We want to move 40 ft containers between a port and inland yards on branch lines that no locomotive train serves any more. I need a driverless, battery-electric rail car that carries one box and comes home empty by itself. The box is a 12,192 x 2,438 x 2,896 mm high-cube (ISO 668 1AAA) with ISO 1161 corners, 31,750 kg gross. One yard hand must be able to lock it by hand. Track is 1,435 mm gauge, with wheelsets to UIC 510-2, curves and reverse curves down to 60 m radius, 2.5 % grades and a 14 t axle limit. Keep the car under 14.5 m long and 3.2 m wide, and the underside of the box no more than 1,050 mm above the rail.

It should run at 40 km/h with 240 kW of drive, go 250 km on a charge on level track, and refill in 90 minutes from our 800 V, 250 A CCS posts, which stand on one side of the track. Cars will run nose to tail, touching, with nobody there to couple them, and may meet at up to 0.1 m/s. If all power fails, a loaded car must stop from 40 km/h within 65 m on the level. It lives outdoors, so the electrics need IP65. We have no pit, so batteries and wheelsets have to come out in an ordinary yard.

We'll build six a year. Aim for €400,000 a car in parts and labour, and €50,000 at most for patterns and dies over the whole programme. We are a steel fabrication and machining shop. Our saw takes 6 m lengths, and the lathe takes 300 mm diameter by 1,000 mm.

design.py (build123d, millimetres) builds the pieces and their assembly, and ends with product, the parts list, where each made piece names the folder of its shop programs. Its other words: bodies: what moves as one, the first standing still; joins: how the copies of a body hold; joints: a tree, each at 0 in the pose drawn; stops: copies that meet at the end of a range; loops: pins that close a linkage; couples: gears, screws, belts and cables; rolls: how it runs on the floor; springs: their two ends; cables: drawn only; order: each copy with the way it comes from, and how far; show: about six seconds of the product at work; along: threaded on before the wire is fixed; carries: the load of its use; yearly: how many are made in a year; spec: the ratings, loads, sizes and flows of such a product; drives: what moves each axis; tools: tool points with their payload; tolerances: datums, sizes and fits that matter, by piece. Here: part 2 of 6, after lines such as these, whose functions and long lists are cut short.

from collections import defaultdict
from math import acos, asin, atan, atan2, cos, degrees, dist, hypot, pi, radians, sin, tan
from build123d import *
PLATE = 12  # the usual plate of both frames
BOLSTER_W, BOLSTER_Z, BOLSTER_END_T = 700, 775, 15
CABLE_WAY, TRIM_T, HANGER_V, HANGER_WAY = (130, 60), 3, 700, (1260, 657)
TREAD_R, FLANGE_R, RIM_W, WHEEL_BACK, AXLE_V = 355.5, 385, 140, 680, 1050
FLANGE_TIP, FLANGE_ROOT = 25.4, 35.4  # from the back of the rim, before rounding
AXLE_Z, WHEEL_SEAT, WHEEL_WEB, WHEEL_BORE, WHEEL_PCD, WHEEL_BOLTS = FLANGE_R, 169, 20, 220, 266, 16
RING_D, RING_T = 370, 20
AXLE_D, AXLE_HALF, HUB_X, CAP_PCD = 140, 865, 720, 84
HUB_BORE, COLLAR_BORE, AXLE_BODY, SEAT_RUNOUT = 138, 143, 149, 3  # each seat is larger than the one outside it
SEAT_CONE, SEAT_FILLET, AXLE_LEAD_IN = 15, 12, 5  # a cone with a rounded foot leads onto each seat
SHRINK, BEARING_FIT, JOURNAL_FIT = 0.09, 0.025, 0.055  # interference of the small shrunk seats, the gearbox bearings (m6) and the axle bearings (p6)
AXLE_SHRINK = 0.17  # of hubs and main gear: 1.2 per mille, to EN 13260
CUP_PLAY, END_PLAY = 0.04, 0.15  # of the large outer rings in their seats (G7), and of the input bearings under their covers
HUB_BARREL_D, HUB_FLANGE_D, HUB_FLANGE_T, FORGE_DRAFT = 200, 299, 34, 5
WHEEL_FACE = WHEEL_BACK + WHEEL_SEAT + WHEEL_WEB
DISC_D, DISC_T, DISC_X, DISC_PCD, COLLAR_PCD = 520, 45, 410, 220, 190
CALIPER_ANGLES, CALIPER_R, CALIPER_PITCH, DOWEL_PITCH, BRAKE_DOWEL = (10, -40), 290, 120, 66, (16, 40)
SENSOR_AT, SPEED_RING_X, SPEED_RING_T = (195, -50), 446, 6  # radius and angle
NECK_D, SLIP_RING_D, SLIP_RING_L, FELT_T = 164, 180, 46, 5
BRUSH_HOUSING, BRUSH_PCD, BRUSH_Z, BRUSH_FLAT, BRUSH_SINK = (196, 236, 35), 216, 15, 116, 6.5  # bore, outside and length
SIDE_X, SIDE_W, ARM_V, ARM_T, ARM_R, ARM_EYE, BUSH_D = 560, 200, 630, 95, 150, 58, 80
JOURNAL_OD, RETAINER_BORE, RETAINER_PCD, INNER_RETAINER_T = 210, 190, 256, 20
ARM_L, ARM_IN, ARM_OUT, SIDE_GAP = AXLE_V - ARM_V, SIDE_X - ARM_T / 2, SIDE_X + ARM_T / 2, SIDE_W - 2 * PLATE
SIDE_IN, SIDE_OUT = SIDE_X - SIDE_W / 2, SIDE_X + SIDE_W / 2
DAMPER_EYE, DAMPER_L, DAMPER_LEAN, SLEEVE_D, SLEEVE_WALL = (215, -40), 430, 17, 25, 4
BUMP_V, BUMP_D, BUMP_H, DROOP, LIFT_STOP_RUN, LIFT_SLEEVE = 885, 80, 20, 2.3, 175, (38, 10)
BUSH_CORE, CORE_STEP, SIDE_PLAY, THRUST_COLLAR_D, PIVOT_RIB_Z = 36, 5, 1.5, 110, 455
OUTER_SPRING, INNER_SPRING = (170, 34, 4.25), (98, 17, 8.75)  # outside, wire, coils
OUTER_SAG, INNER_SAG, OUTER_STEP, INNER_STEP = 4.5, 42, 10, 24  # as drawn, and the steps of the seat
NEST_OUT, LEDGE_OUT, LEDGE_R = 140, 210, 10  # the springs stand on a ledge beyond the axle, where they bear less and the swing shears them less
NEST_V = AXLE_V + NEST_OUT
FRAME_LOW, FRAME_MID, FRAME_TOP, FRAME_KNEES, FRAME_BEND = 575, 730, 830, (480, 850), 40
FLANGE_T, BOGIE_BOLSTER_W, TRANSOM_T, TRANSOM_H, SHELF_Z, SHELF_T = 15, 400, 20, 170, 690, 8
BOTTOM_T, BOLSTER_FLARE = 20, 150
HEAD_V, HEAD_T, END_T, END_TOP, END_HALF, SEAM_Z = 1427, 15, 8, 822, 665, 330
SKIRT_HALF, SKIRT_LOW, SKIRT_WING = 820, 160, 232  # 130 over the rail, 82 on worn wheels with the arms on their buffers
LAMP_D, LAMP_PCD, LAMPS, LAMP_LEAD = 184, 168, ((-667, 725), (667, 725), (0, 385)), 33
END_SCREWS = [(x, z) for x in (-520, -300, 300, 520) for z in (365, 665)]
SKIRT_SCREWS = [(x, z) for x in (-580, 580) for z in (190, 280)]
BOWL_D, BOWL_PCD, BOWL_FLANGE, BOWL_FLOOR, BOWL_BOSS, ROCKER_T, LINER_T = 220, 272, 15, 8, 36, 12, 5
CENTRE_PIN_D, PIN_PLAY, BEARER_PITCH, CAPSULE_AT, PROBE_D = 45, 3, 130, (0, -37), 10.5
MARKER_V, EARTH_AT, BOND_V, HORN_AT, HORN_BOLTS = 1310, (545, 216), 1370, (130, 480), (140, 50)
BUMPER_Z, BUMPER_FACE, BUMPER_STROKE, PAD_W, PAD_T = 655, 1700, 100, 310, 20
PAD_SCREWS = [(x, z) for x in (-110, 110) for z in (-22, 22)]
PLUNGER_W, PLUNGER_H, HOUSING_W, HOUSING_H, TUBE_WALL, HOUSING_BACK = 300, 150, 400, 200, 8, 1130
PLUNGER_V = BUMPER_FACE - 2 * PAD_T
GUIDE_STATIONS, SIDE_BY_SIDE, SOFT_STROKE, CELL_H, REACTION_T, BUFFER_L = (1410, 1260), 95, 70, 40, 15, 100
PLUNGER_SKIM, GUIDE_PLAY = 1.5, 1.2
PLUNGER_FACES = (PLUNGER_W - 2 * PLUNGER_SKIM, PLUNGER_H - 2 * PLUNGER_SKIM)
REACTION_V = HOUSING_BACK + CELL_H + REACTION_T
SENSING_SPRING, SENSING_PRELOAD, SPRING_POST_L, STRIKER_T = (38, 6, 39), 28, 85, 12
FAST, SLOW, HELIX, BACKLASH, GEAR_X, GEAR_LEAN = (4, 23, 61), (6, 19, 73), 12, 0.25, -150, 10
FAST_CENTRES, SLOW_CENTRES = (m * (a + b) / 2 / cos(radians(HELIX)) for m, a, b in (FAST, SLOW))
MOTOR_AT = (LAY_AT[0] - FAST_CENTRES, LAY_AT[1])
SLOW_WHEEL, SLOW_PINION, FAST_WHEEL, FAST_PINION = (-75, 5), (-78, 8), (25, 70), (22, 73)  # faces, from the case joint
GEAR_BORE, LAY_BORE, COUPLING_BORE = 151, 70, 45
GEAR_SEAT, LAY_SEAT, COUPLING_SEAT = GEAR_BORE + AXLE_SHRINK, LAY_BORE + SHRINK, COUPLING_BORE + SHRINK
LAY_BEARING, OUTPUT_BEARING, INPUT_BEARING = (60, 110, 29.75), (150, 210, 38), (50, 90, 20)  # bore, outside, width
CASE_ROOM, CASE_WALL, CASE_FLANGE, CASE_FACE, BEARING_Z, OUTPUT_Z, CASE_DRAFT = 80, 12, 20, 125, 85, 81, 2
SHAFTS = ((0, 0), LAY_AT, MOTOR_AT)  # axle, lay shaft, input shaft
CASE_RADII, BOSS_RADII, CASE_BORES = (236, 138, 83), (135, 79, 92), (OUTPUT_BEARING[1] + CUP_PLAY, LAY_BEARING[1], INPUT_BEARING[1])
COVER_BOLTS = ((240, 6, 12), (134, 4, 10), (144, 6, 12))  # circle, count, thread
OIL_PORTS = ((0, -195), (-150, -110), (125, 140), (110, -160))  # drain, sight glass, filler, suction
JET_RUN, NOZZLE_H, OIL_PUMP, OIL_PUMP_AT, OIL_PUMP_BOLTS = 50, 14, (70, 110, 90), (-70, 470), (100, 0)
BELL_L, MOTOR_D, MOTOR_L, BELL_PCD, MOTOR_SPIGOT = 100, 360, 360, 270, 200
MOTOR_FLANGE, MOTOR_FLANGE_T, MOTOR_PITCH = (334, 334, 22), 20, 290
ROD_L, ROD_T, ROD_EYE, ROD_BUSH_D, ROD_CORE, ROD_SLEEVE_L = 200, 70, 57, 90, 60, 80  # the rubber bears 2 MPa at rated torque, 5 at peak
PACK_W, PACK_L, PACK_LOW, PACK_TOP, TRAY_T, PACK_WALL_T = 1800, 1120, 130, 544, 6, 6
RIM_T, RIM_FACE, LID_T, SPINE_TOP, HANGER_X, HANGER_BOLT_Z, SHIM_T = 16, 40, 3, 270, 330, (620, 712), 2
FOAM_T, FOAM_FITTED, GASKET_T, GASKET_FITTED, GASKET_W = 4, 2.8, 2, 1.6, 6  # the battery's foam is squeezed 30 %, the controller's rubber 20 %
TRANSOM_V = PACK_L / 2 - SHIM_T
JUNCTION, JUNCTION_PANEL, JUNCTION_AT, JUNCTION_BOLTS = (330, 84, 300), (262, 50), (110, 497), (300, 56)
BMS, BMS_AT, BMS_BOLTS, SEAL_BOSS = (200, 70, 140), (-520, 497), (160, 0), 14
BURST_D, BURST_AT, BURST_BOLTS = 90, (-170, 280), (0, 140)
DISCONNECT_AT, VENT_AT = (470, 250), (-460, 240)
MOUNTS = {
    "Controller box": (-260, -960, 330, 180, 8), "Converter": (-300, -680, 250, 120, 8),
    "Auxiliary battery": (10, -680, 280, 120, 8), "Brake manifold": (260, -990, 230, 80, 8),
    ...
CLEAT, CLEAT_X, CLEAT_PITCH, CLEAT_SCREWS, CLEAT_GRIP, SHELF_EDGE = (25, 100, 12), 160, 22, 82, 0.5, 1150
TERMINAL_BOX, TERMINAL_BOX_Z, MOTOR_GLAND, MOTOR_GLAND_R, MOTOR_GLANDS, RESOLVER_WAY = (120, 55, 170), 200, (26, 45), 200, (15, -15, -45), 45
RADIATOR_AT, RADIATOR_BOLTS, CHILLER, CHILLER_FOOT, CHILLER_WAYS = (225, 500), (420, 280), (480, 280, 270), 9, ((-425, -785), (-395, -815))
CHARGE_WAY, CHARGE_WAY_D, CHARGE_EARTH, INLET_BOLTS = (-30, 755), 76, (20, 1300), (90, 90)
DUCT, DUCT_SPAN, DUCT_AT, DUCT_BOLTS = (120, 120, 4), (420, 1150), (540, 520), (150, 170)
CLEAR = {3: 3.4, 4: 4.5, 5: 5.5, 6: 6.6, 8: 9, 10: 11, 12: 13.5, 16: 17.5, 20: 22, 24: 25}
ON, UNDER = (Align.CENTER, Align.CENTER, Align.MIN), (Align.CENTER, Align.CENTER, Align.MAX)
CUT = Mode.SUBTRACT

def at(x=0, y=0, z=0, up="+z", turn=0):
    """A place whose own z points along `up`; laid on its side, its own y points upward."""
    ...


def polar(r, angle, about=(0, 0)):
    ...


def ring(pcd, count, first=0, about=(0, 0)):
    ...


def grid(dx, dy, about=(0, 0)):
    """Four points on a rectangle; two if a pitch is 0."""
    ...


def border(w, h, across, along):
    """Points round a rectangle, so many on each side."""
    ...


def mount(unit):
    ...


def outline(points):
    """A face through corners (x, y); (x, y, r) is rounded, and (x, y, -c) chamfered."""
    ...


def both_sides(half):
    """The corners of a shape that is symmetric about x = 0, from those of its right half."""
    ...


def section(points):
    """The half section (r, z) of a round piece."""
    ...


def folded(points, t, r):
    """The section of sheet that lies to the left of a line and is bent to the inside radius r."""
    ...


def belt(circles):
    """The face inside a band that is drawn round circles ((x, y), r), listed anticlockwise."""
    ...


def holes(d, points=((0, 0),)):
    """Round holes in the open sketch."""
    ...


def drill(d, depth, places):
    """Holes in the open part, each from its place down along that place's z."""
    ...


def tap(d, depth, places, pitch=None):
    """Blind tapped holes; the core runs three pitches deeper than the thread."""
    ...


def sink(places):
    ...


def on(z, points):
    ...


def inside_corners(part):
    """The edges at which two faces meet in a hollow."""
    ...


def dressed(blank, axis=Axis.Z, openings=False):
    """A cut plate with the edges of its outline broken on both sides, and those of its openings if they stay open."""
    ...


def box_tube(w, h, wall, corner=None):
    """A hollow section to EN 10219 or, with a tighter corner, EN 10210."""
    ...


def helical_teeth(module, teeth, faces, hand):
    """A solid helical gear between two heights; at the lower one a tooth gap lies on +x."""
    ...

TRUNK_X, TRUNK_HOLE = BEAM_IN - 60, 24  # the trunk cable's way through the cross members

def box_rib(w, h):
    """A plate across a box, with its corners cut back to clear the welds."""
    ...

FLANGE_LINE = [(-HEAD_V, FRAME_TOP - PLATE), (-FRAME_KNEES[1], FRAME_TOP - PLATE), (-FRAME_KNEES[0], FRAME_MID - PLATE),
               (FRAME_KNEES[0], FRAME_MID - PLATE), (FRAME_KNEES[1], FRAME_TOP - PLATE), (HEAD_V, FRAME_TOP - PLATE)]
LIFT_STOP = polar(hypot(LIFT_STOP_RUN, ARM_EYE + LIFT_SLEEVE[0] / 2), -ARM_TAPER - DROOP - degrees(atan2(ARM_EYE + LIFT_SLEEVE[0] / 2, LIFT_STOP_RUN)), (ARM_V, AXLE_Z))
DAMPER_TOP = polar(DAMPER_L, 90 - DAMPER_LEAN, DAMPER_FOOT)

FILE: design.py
def side_web_blank():
    with BuildPart() as web:
        with BuildSketch():
            add(outline(both_sides([(572, FRAME_LOW, 10), (572, 310, 60), (700, 228, 40), (815, 228, 40), (850, 480, 100), (945, FRAME_LOW, 30), (1000, 660, 60), (HEAD_V, 660),
                                    FLANGE_LINE[5], (*FLANGE_LINE[4], FRAME_BEND), (*FLANGE_LINE[3], FRAME_BEND + PLATE)])))
            holes(CLEAR[24], both_sides([(ARM_V, AXLE_Z)]))
            holes(CLEAR[16], both_sides([LIFT_STOP, DAMPER_TOP]))
        extrude(amount=PLATE)
    return web.part


def make_side_web():
    return dressed(side_web_blank())


MARKER_SCREWS = 150


def top_flange_blank():
    with BuildPart() as flange:
        extrude(Plane.YZ * folded([(v, z - FRAME_MID + PLATE) for v, z in FLANGE_LINE], PLATE, FRAME_BEND), SIDE_W / 2, both=True)
        high = FRAME_TOP - FRAME_MID + PLATE
        drill(25, PLATE, on(high, grid(0, 2 * NEST_V)))
        drill(12, PLATE, on(PLATE, grid(0, BEARER_PITCH)))
        drill(8, PLATE, [(0, BOND_V, high)])
        drill(6, PLATE, on(high, grid(MARKER_SCREWS, 0, (0, -MARKER_V))))
    return flange.part


def make_top_flange():
    return dressed(top_flange_blank(), Axis.X)


def make_bottom_flange():
    with BuildPart() as flange:
        with BuildSketch():
            Rectangle(SIDE_GAP, 2 * (BUMP_V + 40))
            holes(10, grid(0, 2 * BUMP_V))
            holes(20, grid(0, 600))  # drains
        extrude(amount=BOTTOM_T)
    return flange.part


def make_pivot_rib():
    # Ties both webs to the bottom flange just over an arm's pivot, against side loads.
    return box_rib(SIDE_GAP, FRAME_LOW - PIVOT_RIB_Z)


def bogie_bolster_plate_blank():
    # It flares into the side beams, and the welds' ends are ground to the radius: detail category 90 of EN 1993-1-9.
    w, toe, tip = BOGIE_BOLSTER_W / 2, SIDE_IN - 8, BOGIE_BOLSTER_W / 2 + BOLSTER_FLARE + 2
    quarter = [(SIDE_IN, tip, 0), (toe, tip, 0), (toe, w, BOLSTER_FLARE)]
    with BuildPart() as plate:
        with BuildSketch():
            add(outline(both_sides([*((x, -v, r) for x, v, r in reversed(quarter)), *quarter])))
            holes(100.5)
            holes(12, ring(BOWL_PCD, 6))
        extrude(amount=FLANGE_T)
    return plate.part


def make_bogie_bolster_plate():
    return dressed(bogie_bolster_plate_blank())


WAY_X, WAY_Z, BOGIE_WEB_V, BOGIE_RIB_X = 350, (FRAME_LOW + FRAME_MID) / 2, BOGIE_BOLSTER_W / 2 - 2 * PLATE, 100


def make_bogie_bolster_web():
    with BuildPart() as web:
        with BuildSketch():
            Rectangle(2 * SIDE_IN, FRAME_MID - FRAME_LOW - 2 * FLANGE_T)
            with GridLocations(2 * WAY_X, 0, 2, 1):  # ways for cables and hoses
                SlotOverall(*CABLE_WAY, mode=CUT)
            holes(TRUNK_HOLE)
        extrude(amount=PLATE)
    return web.part


def make_bogie_bolster_rib():
    return box_rib(2 * BOGIE_WEB_V, FRAME_MID - FRAME_LOW - 2 * FLANGE_T)


def transom_blank():
    with BuildPart() as transom:
        with BuildSketch():
            with Locations((0, FRAME_LOW)):
                Rectangle(2 * SIDE_IN, TRANSOM_H, align=(Align.CENTER, Align.MIN))
            holes(CLEAR[16], both_sides([(HANGER_X, z) for z in HANGER_BOLT_Z]))
        extrude(amount=TRANSOM_T)
    return transom.part


def make_transom():
    return dressed(transom_blank())


ROD_TOP = (ARM_V, AXLE_Z + ROD_L)


def make_rod_lug():
    with BuildPart() as lug:
        with BuildSketch():
            add(outline([(TRANSOM_V, FRAME_LOW + 5), (ARM_V - 30, ROD_TOP[1] - 42, 20), (ARM_V + 40, ROD_TOP[1] - 42, 35), (ARM_V + 40, ROD_TOP[1] + 30, 40), (TRANSOM_V, FRAME_LOW + TRANSOM_H - 15)]))
            holes(CLEAR[24], [ROD_TOP])
        extrude(amount=CASE_FLANGE)
    return lug.part


HEAD_LOWER = [(520, SEAM_Z, 20), (520, SKIRT_LOW, 10), (640, SKIRT_LOW, 10), (SIDE_OUT, SEAM_Z), (SIDE_OUT, END_TOP)]


def outer_head_plate_blank():
    with BuildPart() as plate:
        with BuildSketch():
            w, low = HOUSING_W / 2 - TUBE_WALL + 1, BUMPER_Z - HOUSING_H / 2 + TUBE_WALL - 1
            add(outline(both_sides([*HEAD_LOWER, (260, END_TOP), (260, 760, 10), (w, 760), (w, low, 6)])))
            with Locations((-390, 510), (390, 510)):
                RectangleRounded(260, 200, 40, mode=CUT)
            holes(50, LAMPS[2:])
            holes(12, END_SCREWS + SKIRT_SCREWS)
            holes(8, [(-EARTH_AT[0], EARTH_AT[1]), *grid(*HORN_BOLTS, HORN_AT)])
        extrude(amount=HEAD_T)
    return plate.part


def make_outer_head_plate():
    return dressed(outer_head_plate_blank(), openings=True)


DUCT_SCREWS = both_sides(grid(*DUCT_BOLTS, DUCT_AT))  # the inlet goes on the side where the chargers stand


def inner_head_plate_blank():
    """Its x is the bogie's x."""
    with BuildPart() as plate:
        with BuildSketch():
            add(outline(both_sides(HEAD_LOWER)))
            with Locations((RADIATOR_AT[0], 515)):
                RectangleRounded(360, 240, 30, mode=CUT)
            holes(CHARGE_WAY_D, [CHARGE_WAY])
            holes(12, END_SCREWS + SKIRT_SCREWS + DUCT_SCREWS)
            holes(8, [*grid(*RADIATOR_BOLTS, RADIATOR_AT), *grid(*OIL_PUMP_BOLTS, OIL_PUMP_AT), EARTH_AT])
        extrude(amount=HEAD_T)
    return plate.part


def make_inner_head_plate():
    return dressed(inner_head_plate_blank(), openings=True)


def shelf_holes(*units):
    for unit in units:
        holes(MOUNTS[unit][4], mount(unit))


def equipment_shelf_blank():
    with BuildPart() as shelf:
        with BuildSketch():
            notch = [(HANGER_X + 56, -TRANSOM_V), (HANGER_X + 56, -TRANSOM_V - 24, 4), (HANGER_X - 56, -TRANSOM_V - 24, 4), (HANGER_X - 56, -TRANSOM_V)]
            tab = [(130, HEAD_T - HOUSING_BACK), (145, -1100, 10)]  # backs the bumper's load cell
            add(outline(both_sides([*tab, (SIDE_IN, -1100), (SIDE_IN, -TRANSOM_V), *notch])))
            shelf_holes("Controller box", "Converter", "Auxiliary battery", "Distributor", "Brake manifold", "Network switch", "Battery chiller")
            holes(TRUNK_HOLE, CHILLER_WAYS)
        extrude(amount=SHELF_T)
    return shelf.part


def make_equipment_shelf():
    return dressed(equipment_shelf_blank())


def inverter_shelf_blank():
    with BuildPart() as shelf:
        with BuildSketch():
            add(outline([(SIDE_IN, SHELF_EDGE), (SIDE_IN, HEAD_V), (-SIDE_IN, HEAD_V), (-SIDE_IN, 1235), (40, 1235, 20), (40, SHELF_EDGE, 20)]))
            shelf_holes("Inverter", "Coolant pump", "Coolant tank", "Charge controller")
            holes(8, [CHARGE_EARTH])
        extrude(amount=SHELF_T)
    return shelf.part


def make_inverter_shelf():
    return dressed(inverter_shelf_blank())


CLEAT_Z = AXLE_Z + MOTOR_AT[1] + MOTOR_GLAND_R - CLEAT_PITCH  # its top way is level with the motor's glands
CLEAT_HOLES, POST_LEG, POST_LAP = grid(0, CLEAT_SCREWS, (CLEAT_X, CLEAT_Z)), (90, 120), 20


def make_cleat_post():
    # It is welded across the edge of the inverter's shelf, and reaches over the supply plugs.
    (back, front), foot, tip = POST_LEG, SHELF_Z - POST_LAP, CLEAT_X + CLEAT[0] / 2
    low, high = (CLEAT_Z + s * CLEAT[1] / 2 for s in (-1, 1))
    with BuildPart() as post:
        with BuildSketch():
            add(outline([(back, foot, 4), (front, foot, 4), (front, low, 10), (tip, low, 4), (tip, high, 4), (tip - CLEAT[0], high, 4), (back, low, 20)]))
            holes(6, CLEAT_HOLES)
        extrude(amount=SHELF_T)
    return post.part


def sensor_shelf_blank():
    with BuildPart() as shelf:
        with BuildSketch():
            add(outline(both_sides([(SIDE_IN, -HEAD_V - HEAD_T), (SIDE_IN, -1320)])))
            shelf_holes("Stereo camera", "Radar", "Radio box")
            holes(18, grid(LIDAR_PITCH, 0, (0, -LIDAR_V)))  # a driver reaches the lidar's screws
        extrude(amount=SHELF_T)
    return shelf.part


def make_sensor_shelf():
    return dressed(sensor_shelf_blank())


def lamp_screws(lamp):
    return ring(LAMP_PCD, 3, 90, lamp)


def lamp_lead(lamp):
    return lamp[0] + LAMP_LEAD * (lamp[0] > 0) - LAMP_LEAD * (lamp[0] < 0), lamp[1]


def end_plate_blank():
    with BuildPart() as plate:
        with BuildSketch():
            add(outline(both_sides([(END_HALF, SEAM_Z), (END_HALF, 615, 10), (765, 660, 60), (765, END_TOP, 90), (305, END_TOP, 10), (275, 705, 10),
                                    (PLUNGER_W / 2 + 4, 705), (PLUNGER_W / 2 + 4, BUMPER_Z - PLUNGER_H / 2 - 4, 10)])))
            holes(CLEAR[12], END_SCREWS)
            holes(6, [p for lamp in LAMPS for p in lamp_screws(lamp)])
            holes(30, [lamp_lead(lamp) for lamp in LAMPS])
        extrude(amount=END_T)
        sink(on(END_T, END_SCREWS))
    return plate.part


def make_end_plate():
    return dressed(end_plate_blank(), openings=True)


def inner_end_plate_blank():
    """Seen from outside, so its x runs against the bogie's."""
    with BuildPart() as plate:
        with BuildSketch():
            add(outline(both_sides([(END_HALF, SEAM_Z), (END_HALF, END_TOP, 40)])))
            with Locations((-RADIATOR_AT[0], 515)):  # air for the radiator
                with GridLocations(0, 40, 1, 6):
                    SlotOverall(350, 30, mode=CUT)
            holes(CLEAR[12], END_SCREWS + DUCT_SCREWS)
            holes(CHARGE_WAY_D + 14, [(-CHARGE_WAY[0], CHARGE_WAY[1])])
        extrude(amount=END_T)
        sink(on(END_T, END_SCREWS))
    return plate.part


def make_inner_end_plate():
    return dressed(inner_end_plate_blank(), openings=True)


DUCT_L = DUCT_SPAN[1] - DUCT_SPAN[0]


def make_inlet_duct():
    # Brings the charge inlet out under the side beam, and guards its cables.
    with BuildPart() as duct:
        extrude(box_tube(*DUCT), DUCT_L)
    return duct.part


def make_duct_foot():
    with BuildPart() as foot:
        with BuildSketch():
            RectangleRounded(*(pitch + 50 for pitch in DUCT_BOLTS), 15)
            holes(CLEAR[12], grid(*DUCT_BOLTS))
        extrude(amount=END_T)
    return foot.part


def make_inlet_plate():
    with BuildPart() as plate:
        with BuildSketch():
            RectangleRounded(DUCT[0] + 14, DUCT[1] + 14, 12)
            holes(72)
            holes(6, grid(*INLET_BOLTS))
        extrude(amount=END_T)
    return plate.part


def skirt_blank():
    with BuildPart() as skirt:
        with BuildSketch():
            add(outline(both_sides([(SKIRT_HALF, SKIRT_LOW, 10), (SKIRT_HALF, SKIRT_WING, 10), (END_HALF, SKIRT_WING, 10), (END_HALF, SEAM_Z - 4)])))
            holes(CLEAR[12], SKIRT_SCREWS)
        extrude(amount=END_T)
        sink(on(END_T, SKIRT_SCREWS))
    return skirt.part


def make_skirt():
    return dressed(skirt_blank())


BOWL_H, BOWL_BORE = BOLSTER_Z - FRAME_MID - 6, BOWL_D / 2 + LINER_T
CAPSULE_PORT = at(*CAPSULE_AT, -BOWL_BOSS, "-z")


def make_bolster_bowl():
    with BuildPart() as bowl:
        revolve(section([(12, -BOWL_BOSS), (50, -BOWL_BOSS, -1), (50, 0), (149, 0, -1), (149, BOWL_FLANGE, -1), (BOWL_BORE + 10, BOWL_FLANGE), (BOWL_BORE + 10, BOWL_H, -1), (BOWL_BORE, BOWL_H, -1),
                         (BOWL_BORE, BOWL_FLOOR), (CENTRE_PIN_D / 2, BOWL_FLOOR, -0.5), (CENTRE_PIN_D / 2, 0), (12, 0)]))
        drill(CLEAR[12], BOWL_FLANGE, on(BOWL_FLANGE, ring(BOWL_PCD, 6)))
        drill(PROBE_D, BOWL_BOSS + BOWL_FLOOR, [CAPSULE_PORT])
        drill(12, 14, [CAPSULE_PORT])
    return bowl.part


def make_rocker_pad():
    # As in a pot bearing, the shut-in rubber spreads the laden 180 kN at 4.5 MPa, and lets liner and centre plate tilt with the bolster: 1.6 at its rim, 13 %.
    with BuildPart() as pad:
        with BuildSketch():
            Circle(BOWL_BORE - 0.2)
            holes(CENTRE_PIN_D + 0.4)
        extrude(amount=ROCKER_T)
    return pad.part


def make_bowl_liner():
    h, bore = BOWL_H - BOWL_FLOOR - ROCKER_T, CENTRE_PIN_D / 2 + 0.6
    with BuildPart() as liner:
        revolve(section([(bore, 0), (BOWL_BORE - 0.4, 0, -0.5), (BOWL_BORE - 0.4, h), (BOWL_D / 2 + 0.4, h, -1), (BOWL_D / 2 + 0.4, LINER_T), (bore, LINER_T)]))
    return liner.part


PIN_Z = FRAME_MID
PIN_L = BOLSTER_Z + PLATE + PIN_PLAY - PIN_Z


def make_centre_pin():
    # It leaves the centre plate room to tilt, and its head keeps the bogie on when the car is lifted.
    with BuildPart() as pin:
        r = CENTRE_PIN_D / 2 - 0.04
        revolve(section([(12.5, 0), (r, 0, -1), (r, PIN_L), (40, PIN_L, -1), (40, PIN_L + 14, -1), (12.5, PIN_L + 14)]))
    return pin.part


# ======== Wheelset and suspension

WHEEL_HOLES = ring(WHEEL_PCD, WHEEL_BOLTS)
TREAD = [(FLANGE_R - 8, 0, 0), (FLANGE_R, 4, 8), (FLANGE_R, FLANGE_TIP, 12), (TREAD_R + 1.7, FLANGE_ROOT, 16), (TREAD_R - 3.5, RIM_W, -6)]  # flange 70 degrees, tread 1:20
DISH_OUT = [(318, RIM_W, 4), (308, 92, 20), (244, 80, 16), (RING_D / 2 + 10, WHEEL_SEAT + WHEEL_WEB)]
DISH_IN = [(176, WHEEL_SEAT, 5), (228, 54, 30), (304, 58, 20), (316, 0)]


def make_wheel():
    """The back of the rim lies on z = 0."""
    with BuildPart() as wheel:
        revolve(section([*TREAD, *DISH_OUT, (WHEEL_BORE / 2, WHEEL_SEAT + WHEEL_WEB), (WHEEL_BORE / 2, WHEEL_SEAT), *DISH_IN]))
        drill(CLEAR[16], WHEEL_WEB, on(WHEEL_SEAT + WHEEL_WEB, WHEEL_HOLES))
    return wheel.part


def clamp_ring_blank():
    with BuildPart() as clamp:
        with BuildSketch():
            Circle(RING_D / 2)
            holes(WHEEL_BORE + 4)
            holes(CLEAR[16], WHEEL_HOLES)
        extrude(amount=RING_T)
    return clamp.part


def make_clamp_ring():
    return dressed(clamp_ring_blank(), openings=True)


HUB_L = WHEEL_FACE - HUB_X
HUB_SEAT, HUB_PILOT = HUB_L - WHEEL_WEB, WHEEL_BORE / 2 - 0.1
HUB_BACK, HUB_PARTING, FORGE_SLOPE = HUB_SEAT - HUB_FLANGE_T, HUB_SEAT - HUB_FLANGE_T / 2, tan(radians(FORGE_DRAFT))
HUB_RIM = (HUB_FLANGE_D - HUB_FLANGE_T * FORGE_SLOPE) / 2
HUB_SKIN = [(HUB_BARREL_D / 2 + HUB_BACK * FORGE_SLOPE, HUB_BACK, 10), (HUB_RIM, HUB_BACK, 3), (HUB_FLANGE_D / 2, HUB_PARTING)]  # stays as forged
WHEEL_HUB = [(HUB_BORE / 2, 0, -2), (HUB_BARREL_D / 2, 0, -2), *HUB_SKIN, (HUB_RIM, HUB_SEAT, -1), (HUB_PILOT, HUB_SEAT), (HUB_PILOT, HUB_L - 1, -2), (HUB_BORE / 2, HUB_L - 1, -1)]


def make_wheel_hub():
    with BuildPart() as hub:
        revolve(section(WHEEL_HUB))
        drill(16, HUB_FLANGE_T, on(HUB_SEAT, WHEEL_HOLES))
    return hub.part


def make_axle_cap():
    with BuildPart() as cap:
        revolve(section([(0, 0), (85, 0, -1), (85, 14, -3), (24, 14), (20, 26, -3), (0, 26)]))
        drill(CLEAR[16], 14, on(14, ring(CAP_PCD, 3)))
    return cap.part


def spacer(bore, outside, length):
    return section([(bore / 2, 0, -1), (outside / 2, 0, -1), (outside / 2, length, -1), (bore / 2, length, -1)])


def make_hub_spacer():
    with BuildPart() as sleeve:
        revolve(spacer(AXLE_D + 0.3, 165, HUB_X - ARM_OUT))
    return sleeve.part


DISC_HUB_L, COLLAR_L, DISC_BOLTS = 150, 78, 12
SHOULDERS = (DISC_HUB_L + SEAT_RUNOUT - ARM_IN, ARM_IN - COLLAR_L - SEAT_RUNOUT)  # disc hub and collar are set to a gauge; bearings, spacers and wheel hubs stop against them
GEAR_SPAN, GEARBOX_SPAN = (GEAR_X + SLOW_WHEEL[0] + 1, GEAR_X + SLOW_WHEEL[1] - 1), (GEAR_X - CASE_FACE - 20, GEAR_X + CASE_FACE + 20)
DRIVE_SEATS = [(OUTPUT_BEARING[0] + BEARING_FIT, GEARBOX_SPAN[0], GEAR_SPAN[0]), (GEAR_SEAT, *GEAR_SPAN), (OUTPUT_BEARING[0] + BEARING_FIT, GEAR_SPAN[1], GEARBOX_SPAN[1])]


def end_seats(shoulder):
    """(diameter, from, to) of the seats for collar, bearing and wheel hub, measured outward."""
    journal, wheel = ARM_IN - SEAT_RUNOUT, HUB_X - SEAT_RUNOUT
    return [(COLLAR_BORE + AXLE_SHRINK, abs(shoulder), journal), (AXLE_D + JOURNAL_FIT, journal, wheel), (HUB_BORE + AXLE_SHRINK, wheel, AXLE_HALF)]


def axle_steps(driven):
    body = [(AXLE_BODY, SHOULDERS[0], GEARBOX_SPAN[0]), *DRIVE_SEATS, (AXLE_BODY, GEARBOX_SPAN[1], SHOULDERS[1])] if driven else [(AXLE_BODY, *SHOULDERS)]
    return [*((d, -b, -a) for d, a, b in reversed(end_seats(SHOULDERS[0]))), *body, *end_seats(SHOULDERS[1])]

def axle_profile(driven):
    steps, slope = axle_steps(driven), tan(radians(SEAT_CONE))
    cones = []
    for (d, _, z), (next_d, *_) in zip(steps, steps[1:]):
        foot, top = (min(d, next_d) / 2, z, SEAT_FILLET), (max(d, next_d) / 2, z + (next_d - d) / 2 / slope)
        cones += [foot, top] if d < next_d else [top, foot]
    lead_in = [(steps[0][0] / 2, AXLE_HALF - AXLE_LEAD_IN), (steps[0][0] / 2 - AXLE_LEAD_IN * slope, AXLE_HALF)]
    return [*((r, -z) for r, z in reversed(lead_in)), *cones, *lead_in]


def axle(driven):
    with BuildPart() as shaft:
        revolve(section([(0, -AXLE_HALF), *axle_profile(driven), (0, AXLE_HALF)]))
        ends = [at(z=AXLE_HALF), at(z=-AXLE_HALF, up="-z")]
        tap(16, 32, [end * Pos(p) for end in ends for p in ring(CAP_PCD, 3)])
        drill(11, 29, ends)
        with Locations(*ends):  # the lathe centre is sunk at 90 degrees, not 60
            Cone(0, 16, 16, align=UNDER, mode=CUT)
    return shaft.part


def make_idle_axle():
    return axle(False)


def make_driven_axle():
    return axle(True)


DISC_SEAT = ARM_IN - DISC_X - DISC_T / 2
DISC_HUB = [(COLLAR_BORE / 2, 0, -1), (82, 0, -1), (82, DISC_SEAT - 20, 8), (124, DISC_SEAT - 20, -1), (124, DISC_SEAT, -1), (94.9, DISC_SEAT), (94.9, DISC_HUB_L, -1), (COLLAR_BORE / 2, DISC_HUB_L, -1)]


def make_disc_hub():
    with BuildPart() as hub:
        revolve(section(DISC_HUB))
        drill(12, 20, on(DISC_SEAT, ring(DISC_PCD, DISC_BOLTS)))
    return hub.part


COLLAR_SEAT = ARM_IN - SPEED_RING_X
AXLE_COLLAR = [(COLLAR_BORE / 2, 0, -1), (NECK_D / 2, 0, -1), (NECK_D / 2, COLLAR_SEAT), (106, COLLAR_SEAT, -1), (106, COLLAR_L, -1), (COLLAR_BORE / 2, COLLAR_L, -1)]


def make_axle_collar():
    with BuildPart() as collar:
        revolve(section(AXLE_COLLAR))
        drill(CLEAR[6], COLLAR_L - COLLAR_SEAT, on(COLLAR_L, ring(COLLAR_PCD, 3)))
    return collar.part


def make_speed_ring():
    with BuildPart() as tone:
        with BuildSketch():
            Circle(SENSOR_AT[0] + 14)
            holes(NECK_D + 0.4)
            holes(40, ring(268, 12))
            holes(6, ring(COLLAR_PCD, 3))
            with PolarLocations(SENSOR_AT[0], 48):
                Rectangle(16, 12, mode=CUT)
        extrude(amount=SPEED_RING_T)
    return tone.part


def make_slip_ring():
    # The earthing brush's track. It is shrunk on the bare neck of the collar, whose ground bore is shrunk on the axle.
    with BuildPart() as track:
        revolve(spacer(NECK_D - AXLE_SHRINK, SLIP_RING_D, SLIP_RING_L))
    return track.part


BRUSH_PORT = at(-BRUSH_FLAT, 0, BRUSH_Z, "-x")


def brush_housing_section():
    bore, outside, length = BRUSH_HOUSING
    r, lip, seat = bore / 2, SLIP_RING_D / 2 + 2, length - FELT_T
    return [(r, 0), (outside / 2, 0, -1), (outside / 2, length, -1), (r, length), (r, seat), (lip, seat), (lip, seat - 3), (r, seat - 3)]


def make_brush_housing():
    length = BRUSH_HOUSING[2]
    with BuildPart() as housing:
        revolve(section(brush_housing_section()))
        with Locations(BRUSH_PORT):
            Box(3 * length, 3 * length, 5, align=ON, mode=CUT)
        drill(20, BRUSH_FLAT - SLIP_RING_D / 2, [BRUSH_PORT])
        drill(CLEAR[6], length, on(length, ring(BRUSH_PCD, 3)))
        drill(11, BRUSH_SINK, on(length, ring(BRUSH_PCD, 3)))
    return housing.part


def make_felt_ring():
    with BuildPart() as felt:
        with BuildSketch():
            Circle(BRUSH_HOUSING[0] / 2 - 0.1)
            holes(SLIP_RING_D - 0.6)
        extrude(amount=FELT_T)
    return felt.part


RETAINER_HOLES, ARM_DOWELS, DOWEL_HOLE = ring(RETAINER_PCD, 4, 45), ring(RETAINER_PCD, 2), BRAKE_DOWEL[1] / 2 + 4
ARM_EYE_AT = (-ARM_L, 0)


def arm_outline():
    with BuildSketch() as arm:
        add(belt([((0, 0), ARM_R), (ARM_EYE_AT, ARM_EYE)]))
        add(belt([((0, 0), ARM_R), ((LEDGE_OUT, ARM_R - LEDGE_R), LEDGE_R)]))
        add(outline([(-330, 40), (0, 40), (0, ARM_R), (-210, ARM_R, 30)]))
    return arm.sketch


def make_swing_arm():
    with BuildPart() as arm:
        extrude(arm_outline(), ARM_T)
        drill(JOURNAL_OD + CUP_PLAY, ARM_T, [(0, 0, ARM_T)])
        drill(BUSH_D, ARM_T, on(ARM_T, [ARM_EYE_AT]))
        drill(CLEAR[16], ARM_T, on(ARM_T, RETAINER_HOLES))
        drill(BRAKE_DOWEL[0], DOWEL_HOLE, on(ARM_T, ARM_DOWELS))
        drill(25, 12, [at(NEST_OUT, ARM_R, ARM_T / 2, "+y")])
    return arm.part


def retainer_outline():
    return belt([((0, 0), ARM_R - 2), (DAMPER_EYE, 30)])


def make_outer_retainer():
    with BuildPart() as retainer:
        with BuildSketch():
            add(retainer_outline())
            holes(RETAINER_BORE)
            holes(CLEAR[16], [*RETAINER_HOLES, DAMPER_EYE])
        extrude(amount=PLATE)
    return retainer.part


def make_sensor_retainer():
    with BuildPart() as retainer:
        with BuildSketch():
            add(belt([((0, 0), ARM_R - 2), (polar(*SENSOR_AT), 26), (DAMPER_EYE, 30)]))
            holes(RETAINER_BORE)
            holes(16, [*RETAINER_HOLES, DAMPER_EYE])
            holes(20, [polar(*SENSOR_AT)])
            holes(6, ring(BRUSH_PCD, 3, 180))
        extrude(amount=INNER_RETAINER_T)
    return retainer.part


CALIPER_HOLES, CALIPER_DOWELS = ([polar(s * pitch / 2, a + 90, polar(CALIPER_R, a)) for a in sorted(CALIPER_ANGLES) for s in (-1, 1)] for pitch in (CALIPER_PITCH, DOWEL_PITCH))


def make_caliper_plate():
    # Dowels take the 7000 N m of a stop: 29 kN each from the caliper and 42 each into the arm, at 210 MPa of shear. The bolts only clamp, on bare faces.
    with BuildPart() as plate:
        with BuildSketch():
            add(belt([((0, 0), ARM_R - 2), *((p, 24) for p in CALIPER_HOLES)]))
            holes(RETAINER_BORE)
            holes(16, [*RETAINER_HOLES, DAMPER_EYE])
            holes(CLEAR[16], CALIPER_HOLES)
            holes(BRAKE_DOWEL[0], CALIPER_DOWELS + ARM_DOWELS)
        extrude(amount=INNER_RETAINER_T)
    return plate.part


def make_thrust_collar():
    # One lies on the pivot at each side of the arm, and passes flange forces to the frame before anything that turns can touch it.
    with BuildPart() as collar:
        revolve(spacer(BUSH_CORE + 2 * CORE_STEP - 0.1, THRUST_COLLAR_D, (SIDE_GAP - ARM_T) / 2 - SIDE_PLAY))
    return collar.part


def make_spring_seat():
    outer, inner = (outside / 2 - wire - 1 for outside, wire, _ in (OUTER_SPRING, INNER_SPRING))
    with BuildPart() as seat:
        revolve(section([(0, -9), (12.3, -9, -1), (12.3, 0), (85, 0, -1), (85, OUTER_STEP, -1), (outer, OUTER_STEP), (outer, INNER_STEP, -2),
                         (inner, INNER_STEP), (inner, INNER_STEP + 20, -4), (0, INNER_STEP + 20)]))
    return seat.part


SPRING_LOW, SPRING_HIGH = AXLE_Z + ARM_R, FRAME_TOP - PLATE
OUTER_FITTED, INNER_FITTED = (SPRING_HIGH - SPRING_LOW - 2 * step for step in (OUTER_STEP, INNER_STEP))
BUMPER_ROOM = PLUNGER_V - REACTION_V
SENSING_FITTED = BUMPER_ROOM - SPRING_POST_L


def coil(outside, wire, _, length):
    with BuildPart() as spring:
        Cylinder(outside / 2, length, align=ON)
        Cylinder(outside / 2 - wire, length, align=ON, mode=CUT)
    return spring.part


def make_outer_spring():
    return coil(*OUTER_SPRING, OUTER_FITTED)


def make_inner_spring():
    return coil(*INNER_SPRING, INNER_FITTED)


def pin_sleeve(length, d=SLEEVE_D, wall=SLEEVE_WALL):
    with BuildPart() as sleeve:
        with BuildSketch():
            Circle(d / 2)
            holes(d - 2 * wall)
        extrude(amount=length)
    return sleeve.part


def make_long_sleeve():
    return pin_sleeve(SIDE_GAP)


def make_lift_stop():
    # Carries the wheelset when the bogie is lifted.
    return pin_sleeve(SIDE_GAP, *LIFT_SLEEVE)


def make_short_sleeve():
    return pin_sleeve(ARM_T)


# ======== Axle drive, about the axle; z runs from the case joint toward the motor

def case_belt(more):
    return belt([(p, r + more) for p, r in zip(SHAFTS, CASE_RADII)])


SUMP_DEPTH, SUMP_SPAN = 264, 200  # the flange is cut flat under the sump, between two bolts: 91 over the rail, 71 on worn wheels


def case_spots(count=16):
    line = case_belt(CASE_WALL + 18).outer_wire()
    first = line.param_at_point((0, -CASE_RADII[0] - CASE_WALL - 18)) + SUMP_SPAN / 2 / line.length
    step = (1 - SUMP_SPAN / line.length) / (count - 1)
    return [tuple(round(c) for c in tuple(line.position_at((first + k * step) % 1))[:2]) for k in range(count)]


def case_flange():
    with BuildSketch() as flange:
        add(case_belt(CASE_WALL + 36))
        with Locations((0, -SUMP_DEPTH)):
            Rectangle(2 * SUMP_SPAN, SUMP_SPAN, align=(Align.CENTER, Align.MAX), mode=CUT)
    return flange.sketch.face()


CASE_SPOTS = case_spots()
CASE_DOWELS = CASE_SPOTS[1::8]
CASE_BOLTS = [p for p in CASE_SPOTS if p not in CASE_DOWELS]
COVER_HOLES = [ring(pcd, count, 180 / count, p) for p, (pcd, count, _) in zip(SHAFTS, COVER_BOLTS)]
PORT_FACE, NOSE_R, CASE_FILLET = CASE_ROOM + CASE_WALL + 8, 42, 4
JET_Z, JET_ANGLE = sum(FAST_WHEEL) / 2, degrees(acos((CASE_RADII[2] - CASE_RADII[1]) / FAST_CENTRES))  # square to the wall over the fast mesh
OIL_JET = at(*MOTOR_AT, JET_Z, turn=JET_ANGLE) * Pos(CASE_RADII[2] + CASE_WALL + 1 - JET_Z * tan(radians(CASE_DRAFT)), -JET_RUN) * Rot(0, 90 - CASE_DRAFT, 0)


def case_room():
    with BuildPart() as room:
        extrude(case_belt(1), CASE_ROOM, taper=CASE_DRAFT)
        fillet(room.edges().group_by(Axis.Z)[-1], 5)
    return room.part


def case_shell(ports, stock=0):
    """The outside of one half as it is cast, with `stock` on the faces that are machined."""
    with BuildPart() as half:
        extrude(case_belt(CASE_WALL + 1), CASE_ROOM + CASE_WALL, taper=CASE_DRAFT)
        fillet(half.edges().group_by(Axis.Z)[-1], 8)
        for flange in (case_flange(), belt([((0, 0), 150), (ARM_EYE_AT, NOSE_R)])):
            extrude(flange, CASE_FLANGE + 2, taper=CASE_DRAFT)
            if stock:
                extrude(flange, stock, dir=(0, 0, -1), taper=CASE_DRAFT)
        with Locations((0, 0, CASE_ROOM)):
            Cone(BOSS_RADII[0] + 2, BOSS_RADII[0], CASE_FACE + stock - CASE_ROOM, align=ON)
        extrude(Pos(0, 0, CASE_FLANGE) * belt([(p, r + 6) for p, r in zip(SHAFTS[1:], BOSS_RADII[1:])]), CASE_FACE + stock - CASE_FLANGE, taper=CASE_DRAFT)
        if ports:
            with Locations(*on(CASE_ROOM, ports)):
                Cone(25, 24, PORT_FACE + stock - CASE_ROOM, align=ON)
        fillet(inside_corners(half.part), CASE_FILLET)
    return half.part


def gear_case(motor_side):
    ports = OIL_PORTS if motor_side else ()
    with BuildPart() as case:
        add(case_shell(ports))
        add(case_room(), mode=CUT)
        for p, bore, (*_, thread), spots in zip(SHAFTS, CASE_BORES, COVER_BOLTS, COVER_HOLES):
            drill(bore - 8 * (p == MOTOR_AT), CASE_FACE - CASE_ROOM, on(CASE_FACE, [p]))
            tap(thread, 2 * thread, on(CASE_FACE, spots))
        drill(CASE_BORES[2], CASE_FACE - BEARING_Z, on(CASE_FACE, [MOTOR_AT]))
        top = CASE_FLANGE + 2
        drill(12 if motor_side else CLEAR[12], top, on(top, CASE_BOLTS))
        drill(12, top, on(top, CASE_DOWELS))
        drill(CLEAR[24], top, on(top, [ARM_EYE_AT]))
        drill(ROD_CORE + 14, 2, on(top, [ARM_EYE_AT]))
        if motor_side:
            drill(20, PORT_FACE - CASE_ROOM, on(PORT_FACE, ports))
            drill(12, CASE_WALL + 2, [OIL_JET * Pos(0, 0, 1)])
        else:
            mirror(about=Plane.XY, mode=Mode.REPLACE)
    return case.part


def make_motor_side_case():
    return gear_case(True)


def make_brake_side_case():
    return gear_case(False)


GEAR_WINDOWS, WINDOW_D = ring(300, 12), 44


def make_main_gear():
    with BuildPart() as gear:
        add(helical_teeth(SLOW[0], SLOW[2], SLOW_WHEEL, 1))
        drill(GEAR_BORE, SLOW_WHEEL[1] - SLOW_WHEEL[0], [(0, 0, SLOW_WHEEL[1])])
        drill(WINDOW_D, SLOW_WHEEL[1] - SLOW_WHEEL[0], on(SLOW_WHEEL[1], GEAR_WINDOWS))
    return gear.part


def make_short_gear_spacer():
    with BuildPart() as sleeve:
        revolve(spacer(OUTPUT_BEARING[0] + 0.3, 168, OUTPUT_Z + SLOW_WHEEL[0]))
    return sleeve.part


def make_long_gear_spacer():
    with BuildPart() as sleeve:
        revolve(spacer(OUTPUT_BEARING[0] + 0.3, 168, OUTPUT_Z - SLOW_WHEEL[1]))
    return sleeve.part


LAY_END, LAY_KEY, INPUT_KEY = BEARING_Z + LAY_BEARING[2], (50, 20, 12, 55), (28, 14, 9, 166)  # key: length, width, height, place
LAY_R, INPUT_R = ((bearing[0] + BEARING_FIT) / 2 for bearing in (LAY_BEARING, INPUT_BEARING))
LAY_SHAFT = [(0, -LAY_END), (LAY_R, -LAY_END, -1), (LAY_R, -BEARING_Z), (37, -BEARING_Z), (37, SLOW_PINION[0]), (42, SLOW_PINION[0]), (42, FAST_WHEEL[0]),
             (LAY_SEAT / 2, FAST_WHEEL[0]), (LAY_SEAT / 2, BEARING_Z - 1, -1), (LAY_R, BEARING_Z - 1), (LAY_R, LAY_END, -1), (0, LAY_END)]
INPUT_SHAFT = [(0, -CASE_FACE + 1), (INPUT_R, -CASE_FACE + 1, -1), (INPUT_R, -BEARING_Z), (30, -BEARING_Z), (30, BEARING_Z), (INPUT_R, BEARING_Z),
               (INPUT_R, 148, -1), (COUPLING_SEAT / 2, 148), (COUPLING_SEAT / 2, 183, -1), (0, 183)]


def keyseat(key, r):
    length, width, height, z = key
    with BuildSketch(at(r, 0, z, "+x")) as seat:
        SlotOverall(length, width, rotation=90)
    return seat.sketch


def make_lay_shaft():
    with BuildPart() as shaft:
        revolve(section(LAY_SHAFT))
        add(helical_teeth(SLOW[0], SLOW[1], SLOW_PINION, -1))
        extrude(keyseat(LAY_KEY, LAY_SEAT / 2), -7.5, mode=CUT)
    return shaft.part


LAY_HUB_R, LAY_KEYWAY = 44, LAY_BORE / 2 + 4.9


def make_lay_wheel():
    with BuildPart() as wheel:
        add(helical_teeth(FAST[0], FAST[2], FAST_WHEEL, -1))
        with Locations((0, 0, BEARING_Z)):
            Cylinder(LAY_HUB_R, BEARING_Z - FAST_WHEEL[1] + 10, align=UNDER)
        drill(LAY_BORE, BEARING_Z - FAST_WHEEL[0], [(0, 0, BEARING_Z)])
        with Locations((0, 0, FAST_WHEEL[0])):
            Box(LAY_KEYWAY, LAY_KEY[1], BEARING_Z - FAST_WHEEL[0], align=(Align.MIN, Align.CENTER, Align.MIN), mode=CUT)
    return wheel.part


def make_input_shaft():
    with BuildPart() as shaft:
        revolve(section(INPUT_SHAFT))
        add(helical_teeth(FAST[0], FAST[1], FAST_PINION, 1))
        extrude(keyseat(INPUT_KEY, COUPLING_SEAT / 2), -5.5, mode=CUT)
        tap(12, 24, [at(z=-CASE_FACE + 1, up="-z")])
    return shaft.part


def make_shaft_washer():
    with BuildPart() as washer:
        with BuildSketch():
            Circle(30)
            holes(CLEAR[12])
        extrude(amount=6)
    return washer.part


COVER_T, SEAL_W, OUTPUT_SEAL = 15, 12, 180  # the spigots over the taper bearings are faced at assembly to 0.05 to 0.1 of end play


def cover_holes(k, height):
    pcd, count, thread = COVER_BOLTS[k]
    drill(CLEAR[thread], height, on(height, ring(pcd, count, 180 / count)))


def make_output_cover():
    bore, outside, width = OUTPUT_BEARING
    spigot, pilot, seal, lip = OUTPUT_Z + width - CASE_FACE, outside / 2 - 0.05, OUTPUT_SEAL / 2, bore / 2 + 2
    with BuildPart() as cover:
        revolve(section([(outside / 2 - 7, spigot), (pilot, spigot, -1), (pilot, 0), (BOSS_RADII[0] - 1, 0), (BOSS_RADII[0] - 1, COVER_T, -1), (seal, COVER_T, -1),
                         (seal, COVER_T - SEAL_W), (lip, COVER_T - SEAL_W), (lip, -2), (outside / 2 - 7, -2)]))
        cover_holes(0, COVER_T)
    return cover.part


INPUT_COVER_T = 25
LAY_COVER = [(0, -4), (48, -4), (48, LAY_END - CASE_FACE), (54.95, LAY_END - CASE_FACE, -1), (54.95, 0), (78, 0), (78, COVER_T, -1), (0, COVER_T)]
INPUT_COVER = [(0, 17), (39, 17), (39, END_PLAY, -1), (46, END_PLAY), (46, 0), (88, 0), (88, INPUT_COVER_T, -1), (0, INPUT_COVER_T)]


def oiled_cover(k, profile):
    """Oil comes in at its middle, and runs back to the case through the bearings."""
    top = profile[-1][1]
    with BuildPart() as cover:
        revolve(section(profile))
        cover_holes(k, top)
        drill(12, top - profile[0][1], [(0, 0, top)])
    return cover.part


def make_lay_cover():
    return oiled_cover(1, LAY_COVER)


def make_input_cover():
    return oiled_cover(2, INPUT_COVER)


BELL_BASE, BELL_FACE, BELL_NOSE = 20, BELL_L - MOTOR_FLANGE_T, MOTOR_SPIGOT + 16
BELL_SPIGOT, BELL_END = BEARING_Z + INPUT_BEARING[2] + END_PLAY - CASE_FACE, BELL_L - 1
BELL_FOOT = [(44.95, BELL_SPIGOT, -1), (44.95, 0), (91, 0, -1)]
BELL_SKIN = [(92, 30, 10), (109.5, 55, 6), (110, BELL_FACE - COVER_T, 4), (148.5, BELL_FACE - COVER_T, 3)]  # stays as cast
BELL_FLANGE = [(149, BELL_FACE, -1), (BELL_NOSE / 2, BELL_FACE), (BELL_NOSE / 2, BELL_END, -1)]
BELL_ROOM = [(MOTOR_SPIGOT / 2, BELL_END, -1), (MOTOR_SPIGOT / 2, 60), (83, 34), (83, BELL_BASE)]
BELL_SEAL_SEAT = [(36, BELL_BASE, -1), (36, BELL_BASE - SEAL_W), (27, BELL_BASE - SEAL_W)]
BELL_RECESS = [(27, 0), (39, 0), (39, BELL_SPIGOT)]


def make_bell_housing():
    with BuildPart() as bell:
        revolve(section([*BELL_FOOT, *BELL_SKIN, *BELL_FLANGE, *BELL_ROOM, *BELL_SEAL_SEAT, *BELL_RECESS]))
        cover_holes(2, BELL_BASE)
        drill(12, COVER_T, on(BELL_FACE, ring(BELL_PCD, 6)))
    return bell.part


MOTOR_BOLTS = grid(MOTOR_PITCH, MOTOR_PITCH)


def motor_plate_blank():
    # Its corners stand out past the motor's barrel, so that the bolts are driven from the motor's side.
    with BuildPart() as plate:
        with BuildSketch():
            RectangleRounded(*MOTOR_FLANGE)
            holes(BELL_NOSE + 1)
            holes(CLEAR[12], ring(BELL_PCD, 6))
            holes(16, MOTOR_BOLTS)
        extrude(amount=MOTOR_FLANGE_T)
        sink(on(MOTOR_FLANGE_T, ring(BELL_PCD, 6)))
    return plate.part


def make_motor_plate():
    return dressed(motor_plate_blank())


def make_reaction_rod():
    with BuildPart() as rod:
        with BuildSketch():
            add(belt([((0, 0), ROD_EYE), ((0, ROD_L), ROD_EYE)]))
            holes(ROD_BUSH_D, [(0, 0), (0, ROD_L)])
        extrude(amount=ROD_T)
    return rod.part


# ======== Bumper

def make_bumper_housing():
    with BuildPart() as housing:
        extrude(box_tube(HOUSING_W, HOUSING_H, TUBE_WALL), HEAD_V - HOUSING_BACK)
        drill(CLEAR[8], TUBE_WALL, [at(s * HOUSING_W / 2, 0, v - HOUSING_BACK, up) for s, up in ((1, "+x"), (-1, "-x")) for v in GUIDE_STATIONS])
        drill(6, TUBE_WALL, [at(s * LIDAR_PITCH / 2, HOUSING_H / 2, LIDAR_V - HOUSING_BACK, "+y") for s in (-1, 1)])
    return housing.part


LIDAR_V, LIDAR_PITCH, CELL_SCREWS = 1395, 160, grid(64, 0)


def bumper_back_wall_blank():
    with BuildPart() as wall:
        with BuildSketch():
            RectangleRounded(HOUSING_W, HOUSING_H, 2 * TUBE_WALL)
            holes(CLEAR[20], [(-SIDE_BY_SIDE, 0)])
            holes(CLEAR[10], CELL_SCREWS)
            holes(16, [(0, -70)])  # load cell lead and drain
        extrude(amount=HEAD_T)
    return wall.part


def make_bumper_back_wall():
    return dressed(bumper_back_wall_blank())


BUMPER_GUIDE = (HOUSING_W - 2 * TUBE_WALL - 0.8, HOUSING_H - 2 * TUBE_WALL - 0.8, 20)


def make_bumper_guide():
    # Its outside is milled 0.8 under the bore of its own housing, as measured after welding.
    w, h, t = BUMPER_GUIDE
    with BuildPart() as guide:
        with BuildSketch():
            RectangleRounded(w, h, 2 * TUBE_WALL + 1)
            RectangleRounded(*(size + GUIDE_PLAY for size in PLUNGER_FACES), TUBE_WALL, mode=CUT)
            with Locations((0, -h / 2 - 27)):  # clears the tube's seam
                Circle(30, mode=CUT)
        extrude(amount=t)
        tap(8, 20, [at(w / 2, 0, t / 2, "+x"), at(-w / 2, 0, t / 2, "-x")])
    return guide.part


PLUNGER_L = PLUNGER_V - HOUSING_BACK - BUMPER_STROKE
PUSHER_L, PUSHER_D, PUSHER_WALL = BUMPER_ROOM - BUFFER_L - SOFT_STROKE - STRIKER_T, 88.9, 5


def make_plunger_tube():
    with BuildPart() as tube:
        extrude(box_tube(PLUNGER_W, PLUNGER_H, TUBE_WALL), PLUNGER_L)
        Box(*PLUNGER_FACES, PLUNGER_L, align=ON, mode=Mode.INTERSECT)  # the four sliding faces are milled
    return tube.part


def make_plunger_plate():
    with BuildPart() as plate:
        with BuildSketch():
            RectangleRounded(PLUNGER_W, PLUNGER_H, 2 * TUBE_WALL)
            holes(12, PAD_SCREWS)
            holes(20, [(-SIDE_BY_SIDE, 0)])
            holes(CLEAR[12], [(SIDE_BY_SIDE, 0)])
        extrude(amount=PAD_T)
        sink([(SIDE_BY_SIDE, 0, PAD_T)])
    return plate.part


def make_pusher():
    with BuildPart() as pusher:
        with BuildSketch():
            Circle(PUSHER_D / 2)
            holes(PUSHER_D - 2 * PUSHER_WALL)
        extrude(amount=PUSHER_L)
    return pusher.part


def make_striker():
    with BuildPart() as striker:
        Cylinder(50, STRIKER_T, align=ON)
    return striker.part


SPRING_POST = (38, 8)  # outside and wall


def make_spring_post():
    with BuildPart() as post:
        with BuildSketch():
            Circle(SPRING_POST[0] / 2)
            holes(SPRING_POST[0] - 2 * SPRING_POST[1])
        extrude(amount=SPRING_POST_L)
    return post.part


def bumper_pad_blank():
    with BuildPart() as pad:
        with BuildSketch():
            RectangleRounded(PAD_W, PLUNGER_H, 10)
            holes(CLEAR[12], PAD_SCREWS)
        extrude(amount=PAD_T)
        drill(20, 13, on(PAD_T, PAD_SCREWS))
    return pad.part


def make_bumper_pad():
    return dressed(bumper_pad_blank())


def make_reaction_plate():
    with BuildPart() as plate:
        with BuildSketch():
            RectangleRounded(260, 110, 15)
            holes(CLEAR[16])
            holes(CLEAR[20], [(-SIDE_BY_SIDE, 0)])
            holes(12, [(SIDE_BY_SIDE, 0)])
        extrude(amount=REACTION_T)
    return plate.part


def make_sensing_spring():
    return coil(*SENSING_SPRING, SENSING_FITTED)


# ======== Battery

PACK_H, TRAY_BEND = PACK_TOP - PACK_LOW, 8
LID_SCREWS = border(PACK_W - RIM_FACE, PACK_L - RIM_FACE, 13, 8)
DISCONNECT_PITCH, LID_THREAD = 110, 8


def battery_tray_blank():
    w = PACK_W / 2
    side = lambda v, z: at(-w, v, z - PACK_LOW, "-x")
    with BuildPart() as tray:
        extrude(Plane.XZ * folded([(-w, PACK_H), (-w, 0), (w, 0), (w, PACK_H)], TRAY_T, TRAY_BEND), PACK_L / 2 - PACK_WALL_T, both=True)
        drill(50, TRAY_T, [side(*DISCONNECT_AT)])
        drill(CLEAR[6], TRAY_T, [side(*p) for p in grid(0, DISCONNECT_PITCH, DISCONNECT_AT)])
        drill(20.5, TRAY_T, [side(*VENT_AT)])
    return tray.part


def make_battery_tray():
    return dressed(battery_tray_blank(), Axis.Y)


def battery_wall():
    return outline(both_sides([(PACK_W / 2, PACK_LOW, TRAY_BEND + TRAY_T), (PACK_W / 2, PACK_TOP)]))


COOLANT_PORTS = [(x, 215) for x in (-40, 40)]


def battery_wall_blank():
    with BuildPart() as wall:
        with BuildSketch():
            add(battery_wall())
            holes(20.5, COOLANT_PORTS)
            holes(BURST_D, [BURST_AT])
            holes(CLEAR[6], grid(*BURST_BOLTS, BURST_AT))
        extrude(amount=PACK_WALL_T)
    return wall.part


def make_battery_wall():
    return dressed(battery_wall_blank())


PANEL_OPENING = (JUNCTION_PANEL[0] + 2, JUNCTION_PANEL[1] + 2, 10)


def connector_wall_blank():
    with BuildPart() as wall:
        with BuildSketch():
            add(battery_wall())
            with Locations(JUNCTION_AT):
                RectangleRounded(*PANEL_OPENING, mode=CUT)
            holes(CLEAR[8], grid(*JUNCTION_BOLTS, JUNCTION_AT) + grid(*BMS_BOLTS, BMS_AT))
        extrude(amount=PACK_WALL_T)
    return wall.part


def make_connector_wall():
    return dressed(connector_wall_blank())


def wall_gasket(size, bolts, opening=None):
    """Self-adhesive foam that closes round the opening and round each screw."""
    with BuildPart() as gasket:
        with BuildSketch():
            Rectangle(*size[:2])
            holes(SEAL_BOSS + 1, grid(*bolts))
            if opening:
                RectangleRounded(*opening, mode=CUT)
        extrude(amount=FOAM_T)
    return gasket.part
